Home gardeners keep telling us that their shears jam or chip on dead wood. I want a one-hand pair of anvil pruning shears for them, for dead and dry branches up to 18 mm thick. Plan on 100,000 a year. An ordinary squeeze is about 200 N at mid-grip, and I want at least three times that at the edge when the thickest branch goes in. Strong people will reach 400 N, and nothing may stay bent after that. The last fibres have to part too, so no more than 0.1 mm of light between edge and anvil when it's shut.

It should be at most 225 mm long when shut and weigh no more than 260 g. Open, it mustn't spread more than 115 mm across the middle of the grips, or smaller hands can't reach. It should open by itself, pushing back with 5 to 15 N at mid-grip over the whole stroke, and whatever opens it mustn't nip skin or catch twigs. For the pocket or the shed it has to lock shut, worked by the thumb of the hand that holds it, and stay shut when someone pulls the handle ends apart with 100 N. It will live outdoors with sap, rain and wet hands, so it mustn't seize or slip in the palm. Owners should be able to take up play at the pivot with ordinary household tools.

We're a normal hand-tool firm: forging, presswork, machining, welding, heat treatment, grinding, plating and painting, with outside suppliers for castings, mouldings, springs, rubber, wood, sintered parts and standard hardware.

**Design reasoning**

**What the squeeze becomes**

I put mid-grip 105 mm behind the pivot. A 400 N squeeze gives 400 × 105 = 42 Nm there. The edge starts 16.5 mm from the pivot, so a hard twig at the heel can see 42,000 / 16.5 = 2.5 kN. That loads the anvil, and the pivot takes up to about 2.9 kN with the hand force added. A 100 N pull at the handle ends, 150 mm out, puts 15 Nm on the lock.

**One pivot or a ratchet**

A ratchet or a compound linkage multiplies force further, but adds a link, more joints and, for the ratchet, several squeezes per cut. I check whether one pivot is enough. A round branch between two straight faces that point at the pivot touches them at radius / tan(half the opening). At 32 degrees an 18 mm branch touches 9 / tan 16° = 31.4 mm out, and the leverage is 105 / 31.4 = 3.3. The simple lever meets the target.

The opening angle is squeezed from both sides. At 28 degrees the branch sits 36 mm out and the leverage falls to 2.9. Each further degree adds nearly 2 mm to the open span. At 32 degrees the span is about 104 mm, from 47 mm shut.

**Steel where it cuts, aluminium where it is held**

Casting jaw and handle as one aluminium piece saves a joint. But in a 4 mm plate, the 12.6 mm deep section behind the pivot boss sees 400 × 91 / (4 × 12.6² / 6) = 340 MPa, about twice what die-cast aluminium stands. The jaw would have to be much thicker, and it has to get in between twigs. So blade and jaw are steel plates whose tangs sit in cast handles.

The blade is 3 mm O1 tool steel at 58 HRC, bevelled 20 degrees a side. It is blanked, drilled, hardened, ground, coated and then honed. The coat is a low-bake PTFE paint, because a 400 °C bake would soften the edge. The lock step is masked from it, because the pawl could slip on PTFE. The jaw is 4 mm C45, blanked, hardened and chromed. Holes with less than a thickness of steel beside them are drilled.

The handles are A380 die castings. Pressed steel channels would need added pieces for the slider's tracks, the spring's seats and the nut pockets; a die forms them all. It asks for draft, even walls and cored hollows. Each tang is driven into a slot that tapers 0.6 degrees a side, and two M4 screws and nuts draw the cheeks onto it.

**An anvil beside the jaw**

Blade and jaw lie side by side, so the cut lands 1.5 mm off the jaw's near face and tries to tip the anvil. The anvil is glass-filled nylon, 9 mm wide. It sits on the jaw's edge and has a 3.5 mm web down the jaw's side, under the cut. A 4 mm rivet through jaw and web, rolled over a washer, holds it. The edge lands in a groove 0.3 mm deep.

The anvil must be the closing stop, or the last fibres stay whole. Everything else between the levers therefore keeps travel in hand when shut.

**A pivot that can be adjusted**

A plain rivet can't take up wear. I use an M6 bolt with a ground shoulder of 7.95 mm in the blade's 8 mm bore. Its flats key it to the jaw, so the turning blade doesn't work the nut. The shoulder stops short of the washer, so the lock nut sets the side play. The spanners are 13 and 10 mm. The shoulder is fully round over 2.3 mm of the blade's bore, so the bearing pressure there is at most about 2,900 / (8 × 2.3) = 158 MPa.

**Opening it without a bare spring**

A compression spring 36.5 mm behind the pivot has to follow 19.6 mm of travel. With 0.85 mm wire, 7 mm across and 64 mm free, it is over ten times as long as its mean diameter and would buckle unguided. Bare coils would also nip skin. Two telescoping steel cups enclose it and rock on round ends in the handles. They overlap by 3.3 mm when open and have 1.2 mm of travel left when shut. The sleeve's rolled lip keeps the capsule in one piece when the tool is apart.

The spring is 26 mm long when shut: 38 mm × 0.99 N/mm = 37.6 N, or 37.6 × 36.5 / 105 = 13.1 N at the hand. Open, it gives 18.4 × 0.99 = 18.2 N on a 33 mm arm, or 5.7 N at the hand. At 59 mm free it would start at 4.2 N, 0.8 N too weak. The longer spring's wire carries 15% more, 8 × 37.6 × 6.15 / (π × 0.85³) = 959 MPa, so it is preset: wound longer, then pressed solid to its free length.

**A lock that also draws the edge down**

A hook over the handle ends is simple, but the thumb of the holding hand can't reach it, and its clearance lets the jaws rattle. I put a pawl beside the jaw's tang, in the blade's plane. Its nose is an arc of 10.5 mm radius set 1 mm off its pin, so it wedges behind a step in the blade's heel at 5.5 degrees and presses the edge onto the anvil.

The pull test gives 15,000 / 10.8 = 1.4 kN on the nose. Over 2 mm of thickness that is a contact pressure of √(1,390 × 115,000 / (π × 2 × 10.5)) = 1,560 MPa, below the roughly 2,200 at which the 45 HRC pawl would yield.

An acetal slider on the upper handle moves the pawl by 4.5 mm of thumb travel, and a sprung 3 mm ball clicks at each end. With the pawl lifted, its nose stops a shoulder on the blade at 32 degrees, so one piece does both jobs.

**Grips**

The handles' backs are round and carry the hand's force. TPU shells 1.5 mm thick cover them for hold in wet hands. Each is glued, and five split, barbed studs snap through the casting. The barbs are small enough to strip from the mould.

**Bought parts and order of assembly**

Screws, nuts, washers and the detent ball are standard.

1. Rivet the anvil to the jaw, then the pawl on its pin.
2. Grease spring and ball into the slider and set it on the pawl's arm.
3. Push the upper handle over tang and slider; fit nuts, screws and grip.
4. Close the spring in its two cups and roll the lip.
5. Fit blade, nuts, screws and grip to the lower handle.
6. Seat the capsule, swing the levers together, grease the pivot, fit bolt, washer and nut, set the play, press the edge into the anvil and check it against a light.

**Check against the brief**

The model that follows lacks the lock's flatter wedge, the bellows, the jaw's rounder corner and the cure for bore wear called for below; all four hold up its release.

- Branch of 18 mm: it fits inside edge and anvil. 200 N, less the spring's 5.7 N, gives about 650 N at the edge; whether that cuts every dry species without jamming or chipping the blade is to be tested.
- Leverage 3:1: met, 3.3 on the thickest branch.
- Length 225 mm: met, 204 mm.
- Mass 260 g: met, 230 g.
- Open span 115 mm: met, about 104 mm.
- Push-back 5 to 15 N: met by the spring's own force at nominal size, 5.7 N fully open and 13.1 N shut, but not shown for every tool. Friction and the spring's load tolerance may together take at most 0.7 N from the open end, and that tolerance and the bellows add at most 1.9 N at the shut one; all are to be measured.
- Light under 0.1 mm: zero at nominal size, but the parts alone don't assure it in every copy, since the riveted anvil has no adjustment and some edges need to bed in. So each edge is pressed into its anvil before the tool is checked against a light, and a tool still over 0.1 mm gets another blade or anvil and is checked again.
- 400 N without lasting bend: to be tested. I estimate about 58 MPa in the lower handle's neck, against the roughly 160 at which A380 yields. The jaw's tight corner behind the boss is the weak spot: I estimate it passes yield at its very root, while the section stays elastic. Its 0.8 mm radius must grow until the root stays elastic too. Three of the four tang screws also sit only about one diameter from the nearest steel edge; what they carry there has to be worked out.
- Lock at 100 N: met for strength, but missed for hold on a greasy heel. Holding by friction needs a coefficient of about 0.1, and grease can give less even on the unpainted step. The wedge must be flat enough to hold at 0.05, and then be tested greasy; how it then still takes up the play, to which the edge's bedding-in adds, has to be worked out.
- Thumb reach, wet grip, sap and rust: to be tested. The honed edge is bare steel and needs oil, and so does the unpainted lock step.
- No nipping or snagging: missed. The coils stay enclosed at both ends of travel, but the sleeve's rim slides into the upper handle's pocket as the tool shuts, and skin or a twig may be caught there. A rubber bellows must cover the capsule, moulded at its open length so that it never pulls the handles shut; how its folds fit the 9 mm or so between the shut handles has to be worked out.
- Pivot play: met for side play, with a 10 mm spanner on the nut, since the flats hold the bolt. Missed for wear in the blade's bore, which the nut can't take up: that needs a tapered shoulder and bore, or the buyer's word that side play is enough, which isn't in yet.
- Volume: the processes suit 100,000 a year.

design.py (build123d, millimetres) builds the pieces and their assembly, and ends with product, the parts list, where each made piece names the folder of its shop programs. Its other words: bodies: what moves as one, the first standing still; joins: how the copies of a body hold; joints: a tree, each at 0 in the pose drawn; after: joints that move first; holds_by: the pair that keeps a setting, or hand, or load; stops: copies that meet at the end of a range; loops: pins that close a linkage; followers: pushed along until they touch; springs: their two ends; order: each copy with the way it comes from, and how far; show: about six seconds of the product at work; stands: false if it is held, hung or bolted down; set: formed after fitting; along: threaded on before the wire is fixed; yearly: how many are made in a year; spec: the ratings, loads, sizes and flows of such a product; turn: leaves its place by turning.

FILE: design.py
"""Anvil pruning shears, nominally 205 mm, shut and locked.

The levers and what they carry are drawn in side view about the pivot: X toward the handle ends, Y up, Z toward the nut.
An outline is a list of corners (x, y) or (x, y, radius). "way" is 1 for the upper handle and -1 for the lower.
"""
from functools import cache
from math import asin, atan2, degrees, radians, sqrt, tan

from build123d import *


OPENING = 32
SLOPE = Rot(0, 0, 25)  # along the upper handle's front slope
EDGE = Rot(0, 0, 28)  # along the cutting edge, which points at the pivot


def at(frame, x, y):
    """The side-view place of a point that is measured in a slanted frame."""
    return tuple((frame * Pos(x, y)).position)[:2]


# Blade and jaw
BLADE_T, JAW_T, JAW_EDGE_R = 3, 4, 0.4
JAW_BACK = BLADE_T / 2
JAW_FACE = JAW_BACK + JAW_T
BORE_D, BORE_CHAMFER, TANG_HOLE_D = 8, 0.3, 4.1
EDGE_TIP, EDGE_HEEL, BEVEL_END, BEVEL_ANGLE = -57, -16.5, -14, 20
SLOPE_TOP, BLADE_TANG_TOP = 13.5, -0.2
TANG_END, TANG_TOP, BLADE_TANG_TAIL = 49.2, 11.3, -4.7
JAW_TAIL = at(SLOPE, 51.7, TANG_TOP)
BLADE_HEEL_FOOT, BLADE_TANG_FOOT, FOOT_RAMP = -13.5, -15.5, (14, 26)
UPPER_SCREWS = [at(SLOPE, 28, 7), at(SLOPE, 45, 7)]
LOWER_SCREWS = [(22.5, -8.5), (45, -9)]

# Anvil and rivet; the anvil is drawn along the edge
ANVIL_W, ANVIL_SEAT, ANVIL_NOSE, ANVIL_NOSE_R, ANVIL_BACK = 9, -4.7, -59, 4, -14
GROOVE_W, GROOVE_DEPTH = 2.4, 0.3
RIVET_ON_EDGE = (-32.7, -8.8)
RIVET_AT = at(EDGE, *RIVET_ON_EDGE)
RIVET_D, RIVET_HOLE_D, RIVET_HEAD_D, RIVET_HEAD_H = 4, 4.1, 7, 1
RIVET_BORE_D, RIVET_BORE_DEPTH, RIVET_ROLL_D, RIVET_ROLL_H = 2.8, 1.2, 6, 0.6
ANVIL_WEB, RIVET_WASHER_T = 3.5, 0.8  # the web stands under the cut, and the rivet is rolled over an ISO 7089 M4 washer
RIVET_GRIP = JAW_T + ANVIL_WEB + RIVET_WASHER_T
ANVIL_OUTLINE = [(-57.3, 1), (ANVIL_NOSE - 0.4, -2.8, 3), (-58, -5.3, 1), (-49, -10, 20), (-35, -13.4, 20),
                 (*at(EDGE.inverse(), ANVIL_BACK, -23), 3), at(EDGE.inverse(), ANVIL_BACK, -6.3)]
ANVIL_POCKETS = [(-51, -4.3, 6, 3.4), (-42.8, -5.8, 7.2, 6.4), (RIVET_ON_EDGE[0], -9.6, 9.8, 14), (-23.9, -5.6, 4.6, 6)]  # x, y, length, height

# Lock: the pawl's nose is an arc set off its pin. Down, it wedges against a step in the blade's heel at 5.5 degrees, which holds only from a friction coefficient of about 0.1 up
# and draws the edge onto the anvil. Lifted, it clears the heel's rim and stops a shoulder of the open blade.
PAWL_AT, PAWL_T, PAWL_HOLE_D, PAWL_FLOAT = (17, 9.8), 2, 6.1, 0.15
PAWL_BOSS_R, PAWL_ARM_W, PAWL_TIP_R, PAWL_TIP_ON_SLOPE = 5.5, 3.2, 2.2, (16.8, 17.8)
PAWL_ROOM_R = PAWL_BOSS_R + 0.4  # in the upper handle, which keeps a full wall round the front screw
CAM_R, CAM_OFFSET, CAM_BITE = 10.5, 1, 0.04  # the bite takes up the play of pin and bolt
NOSE_TOP, NOSE_FOOT, NOSE_ROOT, NOSE_CORNER_R = 3.6, -0.15, -3.1, 0.5  # heights above the pin
STEP_FOOT, STEP_TOP, STEP_FALL, HEEL_RIM = 7.7, 12, 22, (Rot(0, 0, 77), 14.1)
STOP_ON_CAM, STOP_BELOW, STOP_ABOVE = 1.5, 1.4, 0.8
PIN_D, PIN_TAIL_D, PIN_HOLE_D, PIN_HEAD_D, PIN_HEAD_H, PIN_SET_D = 6, 5, 5.1, 9, 1.5, 6.4
SLIDER_TRAVEL, SLIDER_SPARE, FORK_PLAY = 4.5, 1.6, 0.15  # the spare travel forward takes up tolerance and wear
PAWL_TIP = at(SLOPE, *PAWL_TIP_ON_SLOPE)
ARM = Vector(PAWL_TIP_ON_SLOPE) - Vector(at(SLOPE.inverse(), *PAWL_AT))
PAWL_TURN = degrees(asin((ARM.X + SLIDER_TRAVEL) / ARM.length) - asin(ARM.X / ARM.length))
STEP_X = PAWL_AT[0] - CAM_R + CAM_BITE
LIFTED_CAM = Pos(*PAWL_AT) * Rot(0, 0, -PAWL_TURN) * Pos(0, CAM_OFFSET)
STOP = Rot(0, 0, OPENING) * LIFTED_CAM * Rot(0, 0, STOP_ON_CAM) * Pos(-CAM_R, 0)  # where the open blade meets it

# Thumb slider, drawn along the slope
SLIDER_W, SLIDER_TAIL = 13, 35.5
SLIDER_OUTLINE = [(11.2, 10), (SLIDER_TAIL, 10), (SLIDER_TAIL, 16.7, 0.8), (28.5, 18.8, 16), (22.5, 22.8, 3), (11.2, 17, 2)]
SLIDER_SECTION = [(SLOPE_TOP, 0), (25, 0), (25, 4.2), (18, 5.3), (16.2, SLIDER_W / 2), (SLOPE_TOP, SLIDER_W / 2)]  # height, half width
HUMP_AT, HUMP_R, RIB_COUNT, RIB_FIRST, RIB_PITCH = (19, 14.7), 9, 9, 60, 14
SLIDER_POCKETS = [[(21.4, 9), (23.3, 9), (23.1, 21, 0.6), (21.4, 21.2, 0.6)], [(28.6, 9), (33.2, 9), (33, 15.6, 0.8), (28.7, 16.9, 0.8)]]
RAIL_INNER, RAIL_NECK, RAIL_FOOT, RAIL_PLAY = 2.7, 4.1, 5.2, 0.2  # half widths of its dovetail rails
RAIL_START, NEAR_TRACK_END, FAR_TRACK_END, ARM_SLOT_END = 13.8, 25.6, 17.3, 16
# Detent: a sprung ball in the slider drops into a notch in the slope at each end of the travel
DETENT_AT, DETENT_BALL_D, DETENT_DEPTH, DETENT_BORE_D, DETENT_BORE_END = 25.8, 3, 0.6, 3.1, 18.7
DETENT_SPRING_D, DETENT_WIRE, DETENT_COILS, DETENT_FREE = 2.9, 0.35, 4, 5.2
DETENT_BALL = SLOPE_TOP - DETENT_DEPTH + DETENT_BALL_D / 2
DETENT_SEAT = DETENT_BALL + sqrt((DETENT_BALL_D / 2) ** 2 - (DETENT_SPRING_D / 2 - DETENT_WIRE) ** 2)

JAW_OUTLINE = [
    (*at(EDGE, -59.6, ANVIL_SEAT), 0.7), (-39, -33.1, 30), (-14, -25, 100), (13.1, -9.3, 15), (14.2, 5.2, 0.8),
    (22.5, 4.4, 5), (30, 19.4, 4), (35.8, 21.1, 6), (JAW_TAIL[0], 20.9, 3.5), (*JAW_TAIL, 2),  # tang
    (*at(SLOPE, 12, TANG_TOP), 1), (4, 16.3, 1), (-2, 13.2, 30), (-12.8, 5.3, 9), (*at(EDGE, -18, ANVIL_SEAT), 4),
    (*at(EDGE, -29.5, ANVIL_SEAT), 3), (*at(EDGE, -33, -2.9), 4), (*at(EDGE, -36.2, ANVIL_SEAT), 3)]
BLADE_OUTLINE = [
    at(EDGE, EDGE_TIP, 0), at(EDGE, EDGE_HEEL, 0), (*at(EDGE, EDGE_HEEL + 1, 1.3), 1), (*at(EDGE, -11, 1.3), 1),
    (-6, BLADE_HEEL_FOOT, 8), (FOOT_RAMP[0], BLADE_HEEL_FOOT, 10), (FOOT_RAMP[1], BLADE_TANG_FOOT, 10), (45.3, BLADE_TANG_FOOT, 3),
    (TANG_END, -11.5, 3), (TANG_END, BLADE_TANG_TAIL, 4), (43.4, BLADE_TANG_TAIL, 1.2), (37.8, -11.5, 6), (31, -6.9, 6), (27.5, BLADE_TANG_TOP, 3),  # tang
    (13, BLADE_TANG_TOP, 2), (STEP_X + 5.5, STEP_FOOT - 5.5 * tan(radians(STEP_FALL)), 3), (STEP_X, STEP_FOOT, 0.6), (STEP_X, STEP_TOP, 0.4),  # lock step
    (*at(*HEEL_RIM, 0), 10), (*at(STOP, 0, -STOP_BELOW), 0.5), (*at(STOP, 0, STOP_ABOVE), 0.4),
    (-11, 12.9, 40), (-29.5, 4, 70), (-49.7, -11.5, 12)]

# Pivot bolt: ISO 261 M6 x 1, for an ISO 7040 nut on an ISO 7089 washer
BOLT_D, BOLT_SHANK_L, WASHER_T = 6, 12.8, 1.6
BOLT_HEAD_AF, BOLT_HEAD_H, BOLT_THREAD_FROM, BLADE_FLOAT = 13, 3, 5.1, 0.04  # the float is set with the nut
SHOULDER_D, SHOULDER_L = BORE_D - 0.05, BLADE_T + BLADE_FLOAT
KEY_AF, KEY_FROM, KEY_TO, KEY_LEAD, KEY_PLAY = 6.4, -0.4, 3.6, 0.6, 0.25  # its flats, from the jaw's back

# Handles
HANDLE_W, HANDLE_EDGE_R = 18, 0.7
GATE_LAND = 1.5  # a flat on each nose, where the gate is cut off
PLAN = [(48, HANDLE_W / 2), (64, 9.8), (84, 10.5), (105, 9.7), (125, 8.4), (140, 7.1), (147.5, 5.7), (151.5, 3.5), (153, 0)]  # x, half width
SCREW_L, SCREW_SUNK, SCREW_HOLE_D, SINK_D = 16, {1: 0.5, -1: 1.5}, 4.1, 8  # DIN 965 M4, 90 degree head; by way
NUT_AF, NUT_H, NUT_POCKET_AF, NUT_TURN = 7, 3.2, 7.25, 30  # ISO 4032 M4
HEAD_Z = {way: way * (HANDLE_W / 2 - sunk) for way, sunk in SCREW_SUNK.items()}
NUT_Z = {way: z - way * (SCREW_L - NUT_H) for way, z in HEAD_Z.items()}  # screw and nut draw both cheeks onto the tang
UPPER_NOSE, LOWER_NOSE = at(SLOPE, 12.4, SLOPE_TOP), (11.6, -14.2)
LOWER_THROAT = (15.9, -8.8)
UPPER_SEAM_END = (154.5, 21.8)
UPPER_BELLY = [(154.5, 11.4), (124, 14.9, 170), (92, 11.4, 120), (64, 3.2, 30), (47.3, 10, 12), (26, 8.9, 2), (23.8, 6, 4), (16, 4.6, 0.9), (12, 11.6, 20)]
LOWER_RIM = [(48, 1.5), (58.5, -2.1), (68, -3.6), (84, -4.1), (102, -3), (120, -2.6), (131, -3.8), (141, -8), (147.6, -14), (150, -18.8), (148.6, -22)]
LOWER_DECK = [(34, 0.3, 60), (17.3, 0)]
FINGER_GUARD = [(23.6, -28, 3.5), (33.3, -19.9, 22)]
# Each tang is driven home in its tapered slot, and its tail bears on the slot's root, which takes the squeeze.
# Cores in the heads, open downward: outline, from z, to z, draft, and play above the jaw's tang
TANG_DRAFT, CORE_DRAFT, TANG_PLAY = 0.6, 2, 0.3
UPPER_CORES = [
    ([(-5, -20), (JAW_TAIL[0] + 1, -20), (JAW_TAIL[0], 33), (-5, 33)], JAW_BACK, JAW_FACE, TANG_DRAFT, 0),  # the jaw's tang
    ([(-5, -20), (FAR_TRACK_END + 0.7, -20), (FAR_TRACK_END, 30), (-5, 30)], -JAW_FACE, 2, CORE_DRAFT, TANG_PLAY),  # the pawl's arm
    ([(10, -20), (30.5, -20), (30, 12), (23.2, 12, 2), (19.5, PAWL_AT[1] + PAWL_ROOM_R, PAWL_ROOM_R), (10, PAWL_AT[1] + PAWL_ROOM_R)],
     -3, 2, CORE_DRAFT, 0)]  # its boss and pin
SLOT_END, SLOT_ROOF, FLOOR_END = TANG_END + TANG_PLAY, BLADE_TANG_TAIL + 1, 44
SLOT_SIDES = (-BLADE_T / 2, BLADE_T / 2, TANG_DRAFT)
LOWER_CORES = [
    ([(FLOOR_END - 1, -45), (SLOT_END + 0.7, -45), (SLOT_END, SLOT_ROOF, 3.5), (FLOOR_END - 0.3, SLOT_ROOF)], *SLOT_SIDES),  # the end of the blade's tang
    ([(14.5, -45), (26, -45), (25, -18, 2), (15.5, -17, 1)], -4, 4, CORE_DRAFT)]  # even walls
BLADE_SLOT = ([(0, 10), (FLOOR_END + 0.4, 10), (FLOOR_END, BLADE_TANG_FOOT), (FOOT_RAMP[1] - 1, BLADE_TANG_FOOT),
               (FOOT_RAMP[0] - 1, BLADE_HEEL_FOOT - TANG_PLAY), (0, BLADE_HEEL_FOOT - TANG_PLAY)], *SLOT_SIDES)  # open upward
CHANNEL_START = {1: (49.5, 10), -1: (50.8, 0.3)}  # a point of its front wall, by way
CHANNEL_RAKE, RAMP_R = {1: -0.04, -1: 0.7}, 2.5  # the lower wall is a filleted ramp, which tapers the head into the neck

# Grips: each row is a section, from its seam with the handle (x, y) to its crown (x, y)
GRIP_WALL, SPINE_WALL, SPINE_PLAY = 1.5, 1.9, 0.05
NECK_WALL, NECK_END, NECK_FADE = {1: 1.4, -1: 0.8}, 105, 40  # the channel's walls thicken toward the head, by way
NECK_FLOOR = {1: 0, -1: 1.5}  # and the lower one's floor, which the squeeze stretches, by so much more
THUMB_REST_R = 1.5
UPPER_ROWS = [
    (*at(SLOPE, 52.5, SLOPE_TOP), 45.9, 39.5), (42.7, 32, 47.8, 36.4), (46.3, 24.5, 51.9, 29), (53.5, 16.4, 58.2, 23.4),
    (62, 12.7, 64.5, 21.4), (72, 11.6, 72, 21.7), (85, 13, 83.5, 24.7), (100, 15.2, 98.5, 27.9), (115, 16.8, 114.5, 29.4),
    (130, 17.1, 130, 28.7), (141, 16.9, 141, 26.8), (147.5, 17.5, 147, 25.3), (150.5, 18.8, 150.3, 23.6), (152.2, 20.2, 152.1, 21.8)]
LOWER_ROWS = [
    (45, -17.7, 46, -18.8), (48.5, -13.7, 50, -19.3), (53, -10.1, 55, -20), (61, -8.4, 62, -20.8), (72, -8.5, 72, -21.1),
    (85, -8.8, 85, -21), (100, -8.3, 100, -19.5), (112, -7.7, 112, -17.6), (123, -7.5, 122.5, -16.6), (133, -9.3, 131, -17.5),
    (141, -12.8, 138, -19.9), (145, -17.3, 143, -21.6), (146.6, -21.2, 145.8, -22.4)]
# Split studs: x, the seat under the barb, diameter
UPPER_STUDS = [(48.8, 22, 5.5), (72, 14, 6), (97, 19.5, 6), (121, 20.5, 6), (141, 19, 5)]  # the first holds the thumb rest
LOWER_STUDS = [(92, -8, 7), (123, -6, 7), (137.5, -9.2, 4.5), (68, -14, 4.5), (80, -14.5, 4.5)]  # the last two stand clear of the neck's root
STUD_SLIT, SLIT_L, BARB, BARB_H = 1.2, 6, 0.8, 3
STUD_L, STUD_TAPER, STUD_WALL, STUD_PLAY, BOSS_WALL = 14, 0.5, 1.4, 0.1, 1.7

# Spring capsule: two shells telescope round the spring, and each rocks on its round end in a handle.
# Shut, each rim has 1.2 of travel left, so that the anvil stays the stop when the levers flex and the edge beds in.
# They overlap by over 3 with the tool open; a little further, the sleeve's lip catches the guide's collar.
SPRING_X, POCKET_W = 36.5, 13
POCKET_ENDS, POCKET_DEPTH = {1: (28.6, 43), -1: (29, 45.6)}, {1: 4.7, -1: 1.7}  # depths from the balls' centres; by way
BALL_Y, BALL_R, BALL_FLAT, KNEE_R, SEAT_PLAY = {1: 14.7, -1: -2.7}, 6.3, 0.3, 1.5, 0.15  # the round ends
SLEEVE_D, SLEEVE_STEP_AT, SLEEVE_STEP = 10.6, 9.1, 0.1  # the seam is the step to its thicker mouth
SLEEVE_T, SLEEVE_RIM, GUIDE_D, GUIDE_T, GUIDE_RIM = 0.75, 20.9, 8.4, 0.6, 19.4
LIP, LIP_RAMP, LIP_LAND, COLLAR_LAND = 0.3, 0.6, 0.8, 0.8
SPRING_D, SPRING_WIRE, SPRING_COILS, SPRING_FREE = 7, 0.85, 23, 64
SPRING_ENDS = (BALL_Y[-1] - 4.3, BALL_Y[1] + 4.3)  # where it bears in the round ends

UP, DOWN = (Align.CENTER, Align.CENTER, Align.MIN), (Align.CENTER, Align.CENTER, Align.MAX)


def path(corners, close=False):
    radii = [c[2] if len(c) > 2 else 0 for c in corners]
    with BuildLine() as line:
        FilletPolyline([tuple(c)[:2] for c in corners], radius=radii if close else radii[1:-1], close=close)
    return line.wire()


def outline(corners):
    face = Face(path(corners, close=True))
    return face if face.normal_at().Z > 0 else -face


def turned(corners):
    """An outline (r, z), revolved about Z."""
    with BuildPart() as part:
        with BuildSketch(Plane.XZ):
            add(outline(corners))
        revolve()
    return part.part


def upright(x, y, way):
    """A plane in the middle of the handles, facing up or down."""
    return Plane((x, y, 0), x_dir=(1, 0, 0), z_dir=(0, way, 0))


def across(frame, x):
    """A plane square to a slanted frame; its axes are the height and Z."""
    return Plane(frame * Plane.YZ.offset(x).location)


def make_blade():
    with BuildPart() as blade:
        with BuildSketch():
            add(outline(BLADE_OUTLINE))
        extrude(amount=BLADE_T / 2, both=True)
        with Locations(Location((0, 0, -BLADE_T / 2), (180, 0, 0))):
            CounterSinkHole(BORE_D / 2, BORE_D / 2 + BORE_CHAMFER, counter_sink_angle=90)
        with Locations(*LOWER_SCREWS):
            Hole(TANG_HOLE_D / 2)
        with BuildSketch(across(EDGE, BEVEL_END)):  # the bevels meet in a sharp edge
            Polygon(*[(y, y * tan(radians(BEVEL_ANGLE))) for y in (-0.1, 6)], (-0.1, BLADE_T), align=None)
            mirror(about=Plane.XZ)
        extrude(amount=EDGE_TIP, mode=Mode.SUBTRACT)
    return blade.part


def keyhole():
    """The jaw's bore, whose flats keep the bolt from turning."""
    with BuildSketch() as hole:
        Circle(BORE_D / 2)
        Rectangle(KEY_AF + KEY_PLAY, 2 * BORE_D, mode=Mode.INTERSECT)
    return hole.face()


def make_jaw():
    with BuildPart() as jaw:
        with BuildSketch(Plane.XY.offset(JAW_BACK)):
            add(outline(JAW_OUTLINE))
        extrude(amount=JAW_T)
        fillet(jaw.faces().sort_by(Axis.Z)[-1].edges(), JAW_EDGE_R)
        extrude(keyhole(), JAW_FACE, mode=Mode.SUBTRACT)
        with Locations((0, 0, JAW_FACE)):
            with Locations(*UPPER_SCREWS):
                Hole(TANG_HOLE_D / 2)
            with Locations(RIVET_AT):
                Hole(RIVET_HOLE_D / 2)
            with Locations(PAWL_AT):
                CounterSinkHole(PIN_HOLE_D / 2, PIN_SET_D / 2, counter_sink_angle=90)
    return jaw.part


def over_anvil():
    """The room above the anvil's face, with its shallow groove."""
    with BuildPart() as room:
        with BuildSketch(Plane.YZ.offset(-10)):
            Polygon((0, 0), (GROOVE_DEPTH, GROOVE_W / 2), (GROOVE_DEPTH, ANVIL_W), (15, ANVIL_W), (15, 0), align=None)
            mirror(about=Plane.XZ)
        extrude(amount=ANVIL_NOSE, dir=(1, 0, 0))
    return room.part


def make_anvil():
    """It bears on the whole of the jaw's edge, and a ribbed web behind the jaw takes the rivet."""
    with BuildPart() as anvil:
        with BuildSketch():
            add(outline(ANVIL_OUTLINE))
        extrude(amount=ANVIL_W / 2)
        draft(anvil.faces().filter_by(Plane.XY, reverse=True), Plane.XY, 1)
        with BuildSketch(Plane.XZ), Locations((ANVIL_NOSE / 2, 0)):
            RectangleRounded(0.4 - ANVIL_NOSE, ANVIL_W, ANVIL_NOSE_R)
        extrude(amount=20, both=True, mode=Mode.INTERSECT)
        mirror(about=Plane.XY)
        add(over_anvil(), mode=Mode.SUBTRACT)
        with BuildSketch(Plane.XY.offset(JAW_BACK)):
            add(outline(JAW_OUTLINE).moved(EDGE.inverse()))
        extrude(amount=JAW_T, mode=Mode.SUBTRACT)
        for x, y, length, height in ANVIL_POCKETS:
            for depth, inset in ((0, 0), (ANVIL_W / 2 + JAW_BACK - ANVIL_WEB, 0.1)):
                with BuildSketch(Plane((x, y, depth - ANVIL_W / 2))):
                    RectangleRounded(length - 2 * inset, height - 2 * inset, 0.8 - inset)
            loft(mode=Mode.SUBTRACT)
        with Locations(RIVET_ON_EDGE):
            Hole(RIVET_HOLE_D / 2)
    return anvil.part


def make_anvil_rivet():
    """As set: the hollow tail is rolled over its washer behind the anvil."""
    r, head, roll, bore = RIVET_D / 2, RIVET_HEAD_D / 2, RIVET_ROLL_D / 2, RIVET_BORE_D / 2
    end, floor = -RIVET_GRIP - RIVET_ROLL_H, RIVET_BORE_DEPTH - RIVET_GRIP
    return turned([(0, RIVET_HEAD_H), (head, RIVET_HEAD_H - 0.1, 0.5), (head, 0), (r, 0), (r, -RIVET_GRIP), (roll, -RIVET_GRIP),
                   (roll, end, 0.3), (bore, end, 0.6), (bore, floor, 0.3), (0, floor)])

def make_lock_pawl():
    """A bell crank about its pin: the nose locks the blade and the arm stands in the slider."""
    tip = Vector(PAWL_TIP) - Vector(PAWL_AT)
    with BuildPart() as pawl:
        with BuildSketch() as plate:
            Polygon((0, NOSE_TOP), (-CAM_R - 1, NOSE_TOP), (-CAM_R - 1, NOSE_FOOT), (0, NOSE_ROOT), align=None)
            with Locations((0, CAM_OFFSET)):
                Circle(CAM_R, mode=Mode.INTERSECT)
            fillet(plate.vertices().filter_by_position(Axis.X, -CAM_R, 1 - CAM_R), NOSE_CORNER_R)
            Circle(PAWL_BOSS_R)
            with Locations(tip / 2):
                Rectangle(tip.length, PAWL_ARM_W, rotation=degrees(atan2(tip.Y, tip.X)))
            with Locations(tip):
                Circle(PAWL_TIP_R)
            roots = plate.vertices().filter_by(lambda v: Vector(v).length < PAWL_BOSS_R + 1 and v.X < 0 or abs((Vector(v) - tip).length - PAWL_TIP_R) < 0.01 and Vector(v).length < tip.length - 1)
            fillet(roots, 1)
        extrude(amount=PAWL_T)
        Hole(PAWL_HOLE_D / 2)
    return pawl.part


def make_pawl_pin():
    """As set: the shoulder bears on the jaw and the tail fills its countersink."""
    r, tail, head, flare = PIN_D / 2, PIN_TAIL_D / 2, PIN_HEAD_D / 2, PIN_SET_D / 2
    under = -PAWL_T - PAWL_FLOAT
    return turned([(0, under - PIN_HEAD_H), (head, under - PIN_HEAD_H, 0.4), (head, under), (r, under), (r, 0), (tail, 0),
                   (tail, JAW_T - flare + tail), (flare, JAW_T), (0, JAW_T)])

def rail(side, start, end_x, inner, play=0):
    """One of the slider's dovetail rails or, with play, its track."""
    foot = TANG_TOP + RAIL_PLAY - 2 * play
    section = [(foot, inner - play), (foot, RAIL_FOOT + play), (TANG_TOP + 0.8 + play / 2, RAIL_FOOT + play), (SLOPE_TOP - 0.7 + play / 2, RAIL_NECK + play),
               (SLOPE_TOP + 0.5, RAIL_NECK + play), (SLOPE_TOP + 0.5, inner - play)]
    with BuildPart() as part:
        with BuildSketch(across(SLOPE, start)):
            add(outline([(y, side * z) for y, z in section]))
        extrude(amount=SLIDER_TAIL)
        split(bisect_by=Plane.YZ.offset(end_x), keep=Keep.BOTTOM)
    return part.part


def slider_cores():
    """The fork for the pawl's arm, the detent's bore, and pockets that even the walls."""
    (x, y), fork = PAWL_TIP_ON_SLOPE, PAWL_TIP_R + FORK_PLAY
    with BuildPart() as cores:
        with BuildSketch():
            add(outline([(x - fork - 0.12, 9), (x + 4.4, 9), (x + fork, y - 0.5), (x + fork - 0.04, y + 3.2, 0.8), (x - fork, y + 3.2, 0.8)]))
            add([outline(pocket) for pocket in SLIDER_POCKETS])
        extrude(amount=RAIL_INNER, both=True)
        with BuildSketch(Plane.YZ):
            add(outline([(9, -RAIL_INNER), (22, 0.25 - RAIL_INNER), (22, RAIL_INNER - 0.25), (9, RAIL_INNER)]))
        extrude(amount=SLIDER_TAIL, mode=Mode.INTERSECT)
        with Locations(upright(DETENT_AT, 9, 1)):
            Cone(DETENT_BORE_D / 2 + 0.1, DETENT_BORE_D / 2, DETENT_BORE_END - 9, align=UP)
    return cores.part


def make_thumb_slider():
    """Pushed forward. Drawn back, its long rail meets the end of its track."""
    travel_x = at(SLOPE, SLIDER_TRAVEL, 0)[0]
    with BuildPart() as slider:
        with BuildSketch():
            add(outline(SLIDER_OUTLINE))
        extrude(amount=SLIDER_W / 2)
        draft(slider.faces().filter_by(Plane.XY, reverse=True), Plane.XY, 2)
        with Locations(HUMP_AT):
            add(turned([(0, 0), (HUMP_R, 0), (HUMP_R - 0.2, 4.2, 2), (HUMP_R - 3, 6), (0, 6)]))
            with PolarLocations(HUMP_R + 0.45, RIB_COUNT, RIB_FIRST, RIB_COUNT * RIB_PITCH):
                Cone(0.8, 1.2, SLIDER_W / 2, align=UP, mode=Mode.SUBTRACT)
        with BuildSketch(Plane.YZ):
            add(outline(SLIDER_SECTION))
        extrude(amount=SLIDER_TAIL + 1, mode=Mode.INTERSECT)
        mirror(about=Plane.XY)
        for side, end_x in ((1, NEAR_TRACK_END), (-1, FAR_TRACK_END - 0.3)):
            add(rail(side, RAIL_START, end_x - travel_x, RAIL_INNER).moved(SLOPE.inverse()))
        add(slider_cores(), mode=Mode.SUBTRACT)
    return slider.part


def hexagon(af, height, bore=0):
    """A nut or a bolt's head, with chamfered corners."""
    with BuildPart() as part:
        with BuildSketch():
            RegularPolygon(af / 2, 6, major_radius=False)
        extrude(amount=height)
        flat, corner, drop = af / 2 - 0.1, 0.6 * af, 0.06 * af
        add(turned([(bore / 2, 0), (flat, 0), (corner, drop), (corner, height - drop), (flat, height), (bore / 2, height)]), mode=Mode.INTERSECT)
    return part.part


def make_pivot_bolt():
    """The blade turns on its shoulder, which is keyed into the jaw and stops short of the washer, so that the nut sets the blade's play."""
    r, shank = SHOULDER_D / 2, BOLT_D / 2
    with BuildPart() as bolt:
        add(turned([(0, -SHOULDER_L), (r, -SHOULDER_L), (r, KEY_TO - KEY_LEAD), (KEY_AF / 2 - 0.1, KEY_TO), (shank, KEY_TO), (shank, BOLT_SHANK_L), (0, BOLT_SHANK_L)]))
        chamfer(bolt.edges().sort_by(Axis.Z)[-1], 0.5)
        with Locations((0, 0, KEY_FROM)), GridLocations(KEY_AF + 2, 0, 2, 1):
            Box(2, BORE_D, BOLT_SHANK_L, align=UP, mode=Mode.SUBTRACT)
        with Locations((0, 0, -SHOULDER_L - BOLT_HEAD_H)):
            add(hexagon(BOLT_HEAD_AF, BOLT_HEAD_H))
    return bolt.part


@cache
def plan_curve():
    return Edge.make_spline([Vector(p) for p in PLAN], tangents=[(1, 0, 0), (0, -1, 0)])


def half_width(x):
    return HANDLE_W / 2 if x <= PLAN[0][0] else plan_curve().find_intersection_points(Axis((x, 0, 0), (0, 1, 0)))[0].Y


def seam_curve(rows):
    return Edge.make_spline([Vector(row[:2]) for row in rows])


def crowned(rows, wall=0, reach=0, neck=0, floor=0):
    """A round-backed body through a grip's sections, less a wall. It starts 1 inside the handle, and runs on by reach, with draft."""
    sections = []
    for x, y, crown_x, crown_y in rows:
        seam, rise = Vector(x, y), Vector(crown_x - x, crown_y - y)
        fade = min(1, max(0, NECK_END - x) / NECK_FADE)
        w, h = half_width(x) - wall - neck * fade, rise.length - wall - (neck + floor) * fade + 1
        point = lambda z, high: seam + rise.normalized() * (high - 1) + Vector(0, 0, z)
        half = [(w, 0), (0.97 * w, 0.9 * h), (0.75 * w, 1.15 * h)]
        arch = Edge.make_bezier(*[point(z, high) for z, high in half], *[point(-z, high) for z, high in half[::-1]])
        foot = [point(side * (w + 0.05 * reach), -reach) for side in (-1, 1)] if reach else []
        sections.append(Wire([arch, *Wire.make_polygon([arch @ 1, *foot, arch @ 0], close=False).edges()]))
    return Solid.make_loft(sections)


def channel(rows, studs, way):
    """The handle's hollow, round the bosses for the grip's studs."""
    with BuildPart() as hollow:
        add(crowned(rows[2:-2], GRIP_WALL + SPINE_WALL, 12, NECK_WALL[way], NECK_FLOOR[way]))
        front = Plane(CHANNEL_START[way], z_dir=(1, CHANNEL_RAKE[way], 0))
        split(bisect_by=front)
        if way < 0:
            fillet(hollow.faces().filter_by(front)[0].edges().sort_by(Axis.Y)[:-1], RAMP_R)
        for x, seat, d in studs:
            with Locations(upright(x, seat, way)):
                Cone(d / 2 + BOSS_WALL, d / 2 + BOSS_WALL + STUD_TAPER, STUD_L, align=UP, mode=Mode.SUBTRACT)
                if x < front.origin.X:  # a well for the barb
                    Cone(d / 2 + BARB + 2 * STUD_TAPER, d / 2 + BARB + 0.3, seat, align=DOWN)
    return hollow.part


def core(corners, z0, z1, angle, frame, root, depth=-60):
    """A slot in a handle's head, which opens from its root with draft."""
    spread = abs(depth) * tan(radians(angle))
    with BuildPart() as slot:
        with BuildSketch():
            add(outline(corners))
        extrude(amount=HANDLE_W / 2, both=True)
        with BuildSketch(across(frame, -30)):
            add(outline([(root, z0), (root, z1), (root + depth, z1 + spread), (root + depth, z0 - spread)]))
        extrude(amount=100, mode=Mode.INTERSECT)
    return slot.part


def upper_cores():
    with BuildPart() as cores:
        add([core(*sizes, SLOPE, TANG_TOP + play) for *sizes, play in UPPER_CORES])
        for side, end_x in ((1, NEAR_TRACK_END), (-1, FAR_TRACK_END)):
            add([rail(side, 8, end_x, RAIL_INNER, RAIL_PLAY), rail(side, 8, ARM_SLOT_END, 0, RAIL_PLAY)])
    return cores.part


def detent_notches():
    """The front one runs out forward, so that the cam and not the ball ends the travel."""
    with BuildPart() as notches:
        with BuildSketch():
            SlotCenterPoint((DETENT_AT - SLIDER_SPARE, 0), (DETENT_AT, 0), DETENT_BALL_D)
            with Locations((DETENT_AT + SLIDER_TRAVEL, 0)):
                Circle(DETENT_BALL_D / 2)
            split(bisect_by=Plane.XZ, keep=Keep.BOTTOM)
        revolve(axis=Axis.X)
    return SLOPE * Pos(0, DETENT_BALL) * notches.part


def lower_cores():
    with BuildPart() as cores:
        add([core(*sizes, Rot(), SLOT_ROOF + 0.1) for sizes in LOWER_CORES])
    return cores.part


def spring_pocket(way):
    """An oval pocket with a round seat, in which the capsule rocks."""
    (front, rear), floor = POCKET_ENDS[way], BALL_Y[way] + way * POCKET_DEPTH[way]
    depth = floor - 8 if way > 0 else 2 - floor
    with BuildPart() as pocket:
        with Locations(upright(SPRING_X, BALL_Y[way] - way * SEAT_PLAY, way)):
            Sphere(BALL_R + SEAT_PLAY)
        split(bisect_by=upright(0, floor, way))
        with BuildSketch(upright((front + rear) / 2, floor - way * depth, way)):
            SlotOverall(rear - front, POCKET_W)
        extrude(amount=depth, taper=2)
    return pocket.part


def screw_seats(screws, way):
    """Countersinks on one side and hexagon pockets on the other."""
    r, sink, rim = SCREW_HOLE_D / 2, SINK_D / 2, -SCREW_SUNK[way] - 0.2
    with BuildPart() as seats:
        for x, y in screws:
            side = Plane((x, y, way * HANDLE_W / 2), x_dir=(1, 0, 0), z_dir=(0, 0, way))
            with Locations(side):
                add(turned([(0, 0.5), (sink, 0.5), (sink, rim), (r, rim - sink + r), (r, -HANDLE_W), (0, -HANDLE_W)]))
            with BuildSketch(Plane((x, y, NUT_Z[way]), x_dir=(1, 0, 0), z_dir=(0, 0, -way))):
                RegularPolygon(NUT_POCKET_AF / 2, 6, major_radius=False, rotation=NUT_TURN)
            extrude(amount=HANDLE_W / 2 + way * NUT_Z[way] + 0.5, taper=-1)
    return seats.part


def handle(side_view, rows, studs, way, *hollows):
    """A die-cast channel, whose round back fills the grip."""
    with BuildPart() as body:
        with BuildSketch(Plane.XY.offset(-HANDLE_W)):
            add(side_view)
        extrude(amount=2 * HANDLE_W, dir=(0, 0, 1))
        with BuildSketch(Plane.XZ.offset(-60)):
            with BuildLine():
                add(plan_curve())
                Polyline(PLAN[0], (0, HANDLE_W / 2), (0, 0), PLAN[-1])
            make_face()
            mirror(about=Plane.XZ)
        extrude(amount=120, mode=Mode.INTERSECT)
        fillet(body.edges().filter_by(lambda e: e.bounding_box().size.X > 0.01 or e.bounding_box().size.Y > 0.01 and e.center().X < 20), HANDLE_EDGE_R)
        add(crowned(rows[1:-1], GRIP_WALL + SPINE_PLAY))
        for hollow in (channel(rows, studs, way), *hollows):
            add(hollow, mode=Mode.SUBTRACT)
        for x, seat, d in studs:
            with Locations(upright(x, seat, way)):
                Cone(d / 2 + STUD_PLAY, d / 2 + STUD_PLAY + STUD_TAPER, STUD_L, align=UP, mode=Mode.SUBTRACT)
    return body.part


def make_upper_handle():
    with BuildSketch() as side_view:
        with BuildLine():
            seam = seam_curve(UPPER_ROWS + [UPPER_SEAM_END])
            Line(seam @ 1, UPPER_BELLY[0])
            nose = Polyline(seam @ 0, UPPER_NOSE, Vector(UPPER_NOSE) - (0, GATE_LAND))
            add([seam, path([*UPPER_BELLY, tuple(nose @ 1)])])
        make_face()
    return handle(side_view.face(), UPPER_ROWS, UPPER_STUDS, 1, upper_cores(), detent_notches(), spring_pocket(1), screw_seats(UPPER_SCREWS, 1))


def make_lower_handle():
    with BuildSketch() as side_view:
        with BuildLine():
            seam = seam_curve(LOWER_ROWS)
            rim = Spline(LOWER_RIM)
            Line(seam @ 1, rim @ 1)
            ThreePointArc(LOWER_DECK[-1], LOWER_THROAT, LOWER_NOSE)
            nose = Line(LOWER_NOSE, Vector(LOWER_NOSE) - (0, GATE_LAND))
            add([seam, path([LOWER_RIM[0], *LOWER_DECK]), path([tuple(nose @ 1), *FINGER_GUARD, LOWER_ROWS[0][:2]])])
        make_face()
    blade_slot = core(*BLADE_SLOT, Rot(), BLADE_TANG_FOOT - 0.1, 30)
    return handle(side_view.face(), LOWER_ROWS, LOWER_STUDS, -1, blade_slot, lower_cores(), spring_pocket(-1), screw_seats(LOWER_SCREWS, -1))


def handle_side(rows, way):
    """All that lies on the handle's side of the seam."""
    seam = seam_curve(rows + [UPPER_SEAM_END] * (way > 0))
    first, last = seam @ 0 - (seam % 0) * 4, seam @ 1 + (seam % 1) * 4
    with BuildPart() as region:
        with BuildSketch(Plane.XY.offset(-30)):
            with BuildLine():
                add(seam)
                Polyline(seam @ 0, first, (20, first.Y), (20, -way * 50), (175, -way * 50), (175, last.Y), last, seam @ 1)
            make_face()
        extrude(amount=60, dir=(0, 0, 1))
    return region.part


def split_studs(rows, studs, way):
    """Hollow barbed studs, slit crosswise down their shanks so that they spring through their holes."""
    with BuildPart() as posts:
        for x, seat, d in studs:
            r, bore = d / 2, d / 2 - STUD_WALL
            with Locations(upright(x, seat, way)):
                add(turned([(bore - 0.2, STUD_L), (r + STUD_TAPER, STUD_L), (r, 0), (r + BARB, 0), (r + BARB - 0.05, -0.6), (r - 0.5, -BARB_H), (bore, -BARB_H)]))
                with Locations((0, 0, -BARB_H)):
                    for turn in (45, 135):
                        Box(2 * d, STUD_SLIT, SLIT_L, rotation=(0, 0, turn), align=UP, mode=Mode.SUBTRACT)
        add(crowned(rows[1:-1], GRIP_WALL / 2, 10), mode=Mode.INTERSECT)
    return posts.part


def grip_body(rows, way):
    """The upper one ends in a rounded thumb rest."""
    with BuildPart() as body:
        add(crowned(rows))
        if way > 0:
            fillet(body.edges().sort_by(Axis.Y)[-1], THUMB_REST_R)
    return body.part


def grip(rows, studs, way):
    with BuildPart() as shell:
        add(grip_body(rows, way))
        add(handle_side(rows, way), mode=Mode.SUBTRACT)
        add(crowned(rows[1:-1], GRIP_WALL), mode=Mode.SUBTRACT)
        add(split_studs(rows, studs, way))
    return shell.part


def make_upper_grip():
    return grip(UPPER_ROWS, UPPER_STUDS, 1)


def make_lower_grip():
    return grip(LOWER_ROWS, LOWER_STUDS, -1)


def bullet(side, wall=0):
    """A rod whose end is part of a ball about the origin, with a small flat. side: its outline (r, z) from there up. With a wall, the room inside it."""
    ball, side = BALL_R - wall, [(r - wall, z) for r, z in side]
    flat, knee = BALL_FLAT - ball, (side[0][0], -sqrt(ball**2 - side[0][0] ** 2))
    with BuildPart() as rod:
        with BuildSketch(Plane.XZ) as section:
            with BuildLine():
                end = RadiusArc((sqrt(ball**2 - flat**2), flat), knee, -ball)
                Polyline(knee, *side, (0, side[-1][1]), (0, flat), end @ 0)
            make_face()
            fillet(section.vertices().sort_by_distance(knee)[0], KNEE_R - wall)
        revolve()
    return rod.part


def mouth(r, step, rim, land):
    """The outline of a shell's mouth, which steps in or out to a land."""
    return [(r, rim - land - LIP_RAMP), (r + step, rim - land), (r + step, rim)]


def make_spring_sleeve(lip=LIP):
    """As set: its lip is rolled in behind the guide's collar."""
    r, wide = SLEEVE_D / 2, SLEEVE_D / 2 + SLEEVE_STEP
    with BuildPart() as sleeve:
        add(bullet([(r, SLEEVE_STEP_AT), (wide, SLEEVE_STEP_AT + SLEEVE_STEP), *mouth(wide, -lip, SLEEVE_RIM, LIP_LAND)]))
        add(bullet(mouth(r, -lip, SLEEVE_RIM, LIP_LAND), SLEEVE_T), mode=Mode.SUBTRACT)
    return sleeve.part


def make_spring_guide():
    """The inner shell: its collar runs in the sleeve's bore, and its side in the sleeve's lip."""
    side = mouth(GUIDE_D / 2, LIP, GUIDE_RIM, COLLAR_LAND)
    with BuildPart() as guide:
        add(bullet(side))
        add(bullet(side, GUIDE_T), mode=Mode.SUBTRACT)
    return guide.part


def ring(outside, bore, height):
    with BuildPart() as part:
        Cylinder(outside / 2, height, align=UP)
        Hole(bore / 2)
    return part.part


def make_return_spring():
    """The room that its coils take, with the tool shut"""
    return ring(SPRING_D, SPRING_D - 2 * SPRING_WIRE, SPRING_ENDS[1] - SPRING_ENDS[0])


def make_pivot_washer():
    return ring(12, 6.4, WASHER_T)


def make_rivet_washer():
    return ring(9, 4.3, RIVET_WASHER_T)


def make_detent_ball():
    with BuildPart() as ball:
        Sphere(DETENT_BALL_D / 2)
    return ball.part

def make_detent_spring():
    """The room that its coils take"""
    return ring(DETENT_SPRING_D, DETENT_SPRING_D - 2 * DETENT_WIRE, DETENT_BORE_END - DETENT_SEAT)


def make_tang_nut():
    return hexagon(NUT_AF, NUT_H, 4)


def make_lock_nut():
    with BuildPart() as nut:
        add(hexagon(10, 5.2, BOLT_D))
        add(turned([(BOLT_D / 2, 5.2), (4.7, 5.2), (4.7, 7, 0.8), (3.4, 7), (3.4, 6.6), (BOLT_D / 2, 6.6)]))
    return nut.part


def make_tang_screw():
    with BuildPart() as screw:
        add(turned([(0, 0), (3.75, 0), (3.75, -0.45), (2, -2.2), (2, 0.4 - SCREW_L), (1.6, -SCREW_L), (0, -SCREW_L)]))
        for plane in (Plane.XZ, Plane.YZ):  # ISO 4757 No. 2 cross recess
            with BuildSketch(plane):
                Polygon((-2.2, 0), (-0.7, -2.3), (0.7, -2.3), (2.2, 0), align=None)
            extrude(amount=0.45, both=True, mode=Mode.SUBTRACT)
        Cone(0.5, 1.1, 2.3, align=DOWN, mode=Mode.SUBTRACT)
    return screw.part


HEIGHT = 32.7
SIDE = Location((0, 0, HEIGHT), (90, 0, 0))
FLIP = Rot(180, 0, 0)

if __name__ == "__main__":
    screw, tang_nut = make_tang_screw(), make_tang_nut()
    assembly = Compound(children=[
        SIDE * make_jaw(),  # Jaw-1
        SIDE * EDGE * make_anvil(),  # Anvil-1
        SIDE * Pos(*RIVET_AT, JAW_FACE) * make_anvil_rivet(),  # Anvil rivet-1
        SIDE * Pos(*RIVET_AT, JAW_FACE - RIVET_GRIP) * make_rivet_washer(),  # Rivet washer-1
        SIDE * make_blade(),  # Blade-1
        SIDE * make_upper_handle(),  # Upper handle-1
        SIDE * make_lower_handle(),  # Lower handle-1
        SIDE * make_upper_grip(),  # Upper grip-1
        SIDE * make_lower_grip(),  # Lower grip-1
        SIDE * SLOPE * make_thumb_slider(),  # Thumb slider-1
        SIDE * Pos(*PAWL_AT, JAW_BACK - PAWL_T) * make_lock_pawl(),  # Lock pawl-1
        SIDE * Pos(*PAWL_AT, JAW_BACK) * make_pawl_pin(),  # Pawl pin-1
        SIDE * SLOPE * Pos(DETENT_AT, DETENT_BALL) * make_detent_ball(),  # Detent ball-1
        SIDE * SLOPE * upright(DETENT_AT, DETENT_SEAT, 1).location * make_detent_spring(),  # Detent spring-1
        SIDE * Pos(0, 0, JAW_BACK) * make_pivot_bolt(),  # Pivot bolt-1
        SIDE * Pos(0, 0, JAW_FACE) * make_pivot_washer(),  # Pivot washer-1
        SIDE * Pos(0, 0, JAW_FACE + WASHER_T) * Rot(0, 0, 15) * make_lock_nut(),  # Lock nut-1
        *[SIDE * Pos(*p, HEAD_Z[1]) * Rot(0, 0, 15) * screw for p in UPPER_SCREWS],  # Tang screw
        *[SIDE * Pos(*p, HEAD_Z[-1]) * FLIP * screw for p in LOWER_SCREWS],  # Tang screw
        *[SIDE * Pos(*p, NUT_Z[1]) * FLIP * Rot(0, 0, NUT_TURN) * tang_nut for p in UPPER_SCREWS],  # Tang nut
        *[SIDE * Pos(*p, NUT_Z[-1]) * Rot(0, 0, NUT_TURN) * tang_nut for p in LOWER_SCREWS],  # Tang nut
        Pos(SPRING_X, 0, HEIGHT + BALL_Y[-1]) * make_spring_sleeve(),  # Spring sleeve-1
        Pos(SPRING_X, 0, HEIGHT + BALL_Y[1]) * FLIP * make_spring_guide(),  # Spring guide-1
        Pos(SPRING_X, 0, HEIGHT + SPRING_ENDS[0]) * make_return_spring(),  # Return spring-1
    ])


def place(x, y):
    return [x, 0, HEIGHT + y]


NEAR, FAR = [0, -1, 0], [0, 1, 0]
UP_SLOPE, OFF_SLOPE = ([x, 0, y] for x, y in (at(SLOPE, 1, 0), at(SLOPE, 0, 1)))

product = {
    "name": "Anvil pruning shears",
    "yearly": 100000,
    "pieces": {
        "Jaw": {"folder": "jaw", "material": "steel C45", "finish": "chrome"},
        "Anvil": {"folder": "anvil", "material": "PA6-GF30", "finish": "black plastic"},
        "Anvil rivet": {"folder": "anvil_rivet", "material": "cold-heading steel C10C", "finish": "nickel", "set": True},
        "Blade": {"folder": "blade", "material": "tool steel O1", "finish": "#26242a paint"},
        "Upper handle": {"folder": "upper_handle", "material": "aluminium A380", "finish": "#cfd0d4 paint"},
        "Lower handle": {"folder": "lower_handle", "material": "aluminium A380", "finish": "#cfd0d4 paint"},
        "Upper grip": {"folder": "upper_grip", "material": "TPU", "finish": "#c42f3e plastic"},
        "Lower grip": {"folder": "lower_grip", "material": "TPU", "finish": "#c42f3e plastic"},
        "Thumb slider": {"folder": "thumb_slider", "material": "acetal (POM)", "finish": "black plastic"},
        "Lock pawl": {"folder": "lock_pawl", "material": "steel C45", "finish": "blackened steel"},
        "Pawl pin": {"folder": "pawl_pin", "material": "cold-heading steel C10C", "finish": "zinc steel", "set": True},
        "Pivot bolt": {"folder": "pivot_bolt", "material": "bolt steel 23MnB4", "finish": "blackened steel",
                       "threads": [{"male": True, "d": BOLT_D, "pitch": 1, "from": [0, 0, BOLT_SHANK_L], "to": [0, 0, BOLT_THREAD_FROM]}]},
        "Spring sleeve": {"folder": "spring_sleeve", "material": "cold-heading steel C10C", "finish": "nickel", "set": True},
        "Spring guide": {"folder": "spring_guide", "material": "cold-heading steel C10C", "finish": "zinc steel"},
        "Return spring": {"folder": "return_spring", "material": "spring steel", "finish": "blackened steel"},
        "Detent spring": {"folder": "detent_spring", "material": "stainless steel 304", "finish": "stainless steel"},
        "Detent ball": {"bought": "BALL 3"},
        "Rivet washer": {"bought": "ISO7089 M4"},
        "Pivot washer": {"bought": "ISO7089 M6", "finish": "brass"},
        "Lock nut": {"bought": "ISO7040 M6", "finish": "nickel"},
        "Tang nut": {"bought": "ISO4032 M4", "finish": "nickel"},
        "Tang screw": {"bought": "countersunk screw, cross recess, DIN 965 M4 x 16, class 8.8, with locking patch", "material": "steel", "finish": "nickel", "grams": 1.8,
                       "threads": [{"male": True, "d": 4, "pitch": 0.7, "from": [0, 0, -2.2], "to": [0, 0, -SCREW_L]}]},
    },
    "bodies": {
        "upper lever": ["Jaw-1"],
        "lower lever": ["Blade-1", "Lower handle-1", "Lower grip-1", "Tang screw-3", "Tang screw-4", "Tang nut-3", "Tang nut-4"],
        "slider": ["Thumb slider-1", "Detent spring-1"],
        "ball": ["Detent ball-1"],
        "pawl": ["Lock pawl-1"],
        "sleeve": ["Spring sleeve-1", "Return spring-1"],  # the spring's other end moves with the guide
        "guide": ["Spring guide-1"],
    },
    "joins": [["Anvil rivet-1", "Rivet washer-1", "stake"], ["Pawl pin-1", "Jaw-1", "stake"],
              ["Upper grip-1", "Upper handle-1", "snap"], ["Lower grip-1", "Lower handle-1", "snap"],
              ["Upper grip-1", "Upper handle-1", "glue"], ["Lower grip-1", "Lower handle-1", "glue"]],  # polyurethane adhesive on the handles' backs
    "joints": [
        {"name": "lock", "type": "slide", "on": "upper lever", "moves": "slider", "at": place(*at(SLOPE, 21, SLOPE_TOP)), "axis": UP_SLOPE,
         "range": [0, SLIDER_TRAVEL], "holds_by": ["Detent ball-1", "Upper handle-1"]},
        {"name": "click", "type": "slide", "on": "slider", "moves": "ball", "at": place(*at(SLOPE, DETENT_AT, DETENT_BALL)), "axis": OFF_SLOPE,
         "range": [0, DETENT_DEPTH]},
        {"name": "pawl", "type": "hinge", "on": "upper lever", "moves": "pawl", "at": place(*PAWL_AT), "axis": FAR},
        {"name": "open", "type": "hinge", "on": "upper lever", "moves": "lower lever", "at": place(0, 0), "axis": FAR,
         "range": [0, OPENING], "after": {"lock": SLIDER_TRAVEL}},
        {"name": "rock", "type": "hinge", "on": "upper lever", "moves": "guide", "at": place(SPRING_X, BALL_Y[1]), "axis": FAR},
        {"name": "stroke", "type": "slide", "on": "guide", "moves": "sleeve", "at": place(SPRING_X, BALL_Y[1] - GUIDE_RIM), "axis": [0, 0, -1]},
    ],
    "loops": [{"between": ["slider", "pawl"], "type": "slot", "at": place(*PAWL_TIP), "axis": FAR, "along": OFF_SLOPE},
              {"between": ["sleeve", "lower lever"], "type": "ball", "at": place(SPRING_X, BALL_Y[-1]), "axis": FAR}],
    "followers": [{"joint": "click", "between": ["Detent ball-1", "Upper handle-1"], "toward": -1}],
    "stops": [{"joint": "open", "at": 0, "between": ["Blade-1", "Anvil-1"]},
              {"joint": "open", "at": OPENING, "between": ["Blade-1", "Lock pawl-1"]},
              {"joint": "lock", "at": 0, "between": ["Lock pawl-1", "Blade-1"]},
              {"joint": "lock", "at": SLIDER_TRAVEL, "between": ["Thumb slider-1", "Upper handle-1"]}],
    "springs": [{"copy": "Return spring-1", "from": ["sleeve", place(SPRING_X, SPRING_ENDS[0])],
                 "to": ["guide", place(SPRING_X, SPRING_ENDS[1])]},
                {"copy": "Detent spring-1", "from": ["ball", place(*at(SLOPE, DETENT_AT, DETENT_SEAT))],
                 "to": ["slider", place(*at(SLOPE, DETENT_AT, DETENT_BORE_END))]}],
    "order": [
        {"put": ["Jaw-1"]},
        {"put": ["Anvil-1"], "from": FAR, "travel": 12},
        {"put": ["Rivet washer-1"], "from": FAR, "travel": 8},
        {"put": ["Anvil rivet-1"], "from": NEAR, "travel": 12},
        {"put": ["Lock pawl-1"], "from": FAR, "travel": 8},
        {"put": ["Pawl pin-1"], "from": FAR, "travel": 12},
        {"group": "button", "steps": [  # grease keeps spring and ball in their bore
            {"put": ["Thumb slider-1"]},
            {"put": ["Detent spring-1"], "from": [-v for v in OFF_SLOPE], "travel": 10},
            {"put": ["Detent ball-1"], "from": [-v for v in OFF_SLOPE], "travel": 10}]},
        {"put": ["@button"], "from": OFF_SLOPE, "travel": 15},
        {"put": ["Upper handle-1"], "from": UP_SLOPE, "travel": 45},
        {"put": ["Tang nut-1", "Tang nut-2"], "from": FAR, "travel": 14},
        {"put": ["Tang screw-1", "Tang screw-2"], "from": NEAR, "travel": 20},
        {"put": ["Upper grip-1"], "from": [0, 0, 1], "travel": 25},
        {"group": "capsule", "steps": [  # greased, and closed for good by the sleeve's lip
            {"put": ["Spring guide-1"]},
            {"put": ["Return spring-1"], "from": [0, 0, -1], "travel": 30},
            {"put": ["Spring sleeve-1"], "from": [0, 0, -1], "travel": 30}]},
        {"put": ["@capsule"], "from": [0, 0, -1], "travel": 15},
        {"group": "blade lever", "steps": [
            {"put": ["Lower handle-1"]},
            {"put": ["Blade-1"], "from": [-1, 0, 0.17], "travel": 45},
            {"put": ["Tang nut-3", "Tang nut-4"], "from": NEAR, "travel": 10},
            {"put": ["Tang screw-3", "Tang screw-4"], "from": FAR, "travel": 20},
            {"put": ["Lower grip-1"], "from": [0, 0, -1], "travel": 25}]},
        # The pivot is greased. The lever's pocket picks up the capsule and squeezes it as the lever swings in
        {"put": ["@blade lever"], "turn": {"at": place(-24, 13), "axis": FAR, "angle": 12}, "from": FAR, "travel": 25},
        {"put": ["Pivot bolt-1"], "from": FAR, "travel": 20},
        {"put": ["Pivot washer-1"], "from": NEAR, "travel": 12},
        {"put": ["Lock nut-1"], "from": NEAR, "travel": 12},
    ],
    "show": [{"move": {"lock": SLIDER_TRAVEL}, "seconds": 0.8}, {"move": {"open": OPENING}, "seconds": 1.2}, {"move": {"open": 0}, "seconds": 1},
             {"move": {"open": OPENING}, "seconds": 1}, {"move": {"open": 0}, "seconds": 1.2}, {"move": {"lock": 0}, "seconds": 0.8}],
    "stands": False,
    "spec": {"size": [204, 25, 71], "grams": 230,
             "loads": [{"on": "Lower handle-1", "newtons": 400, "way": [0, 0, 1], "at": place(105, -15)},  # a full squeeze at mid-grip
                       {"joint": "open", "newtons": 100}]},  # the handle ends pulled apart, against the lock or the stop
}
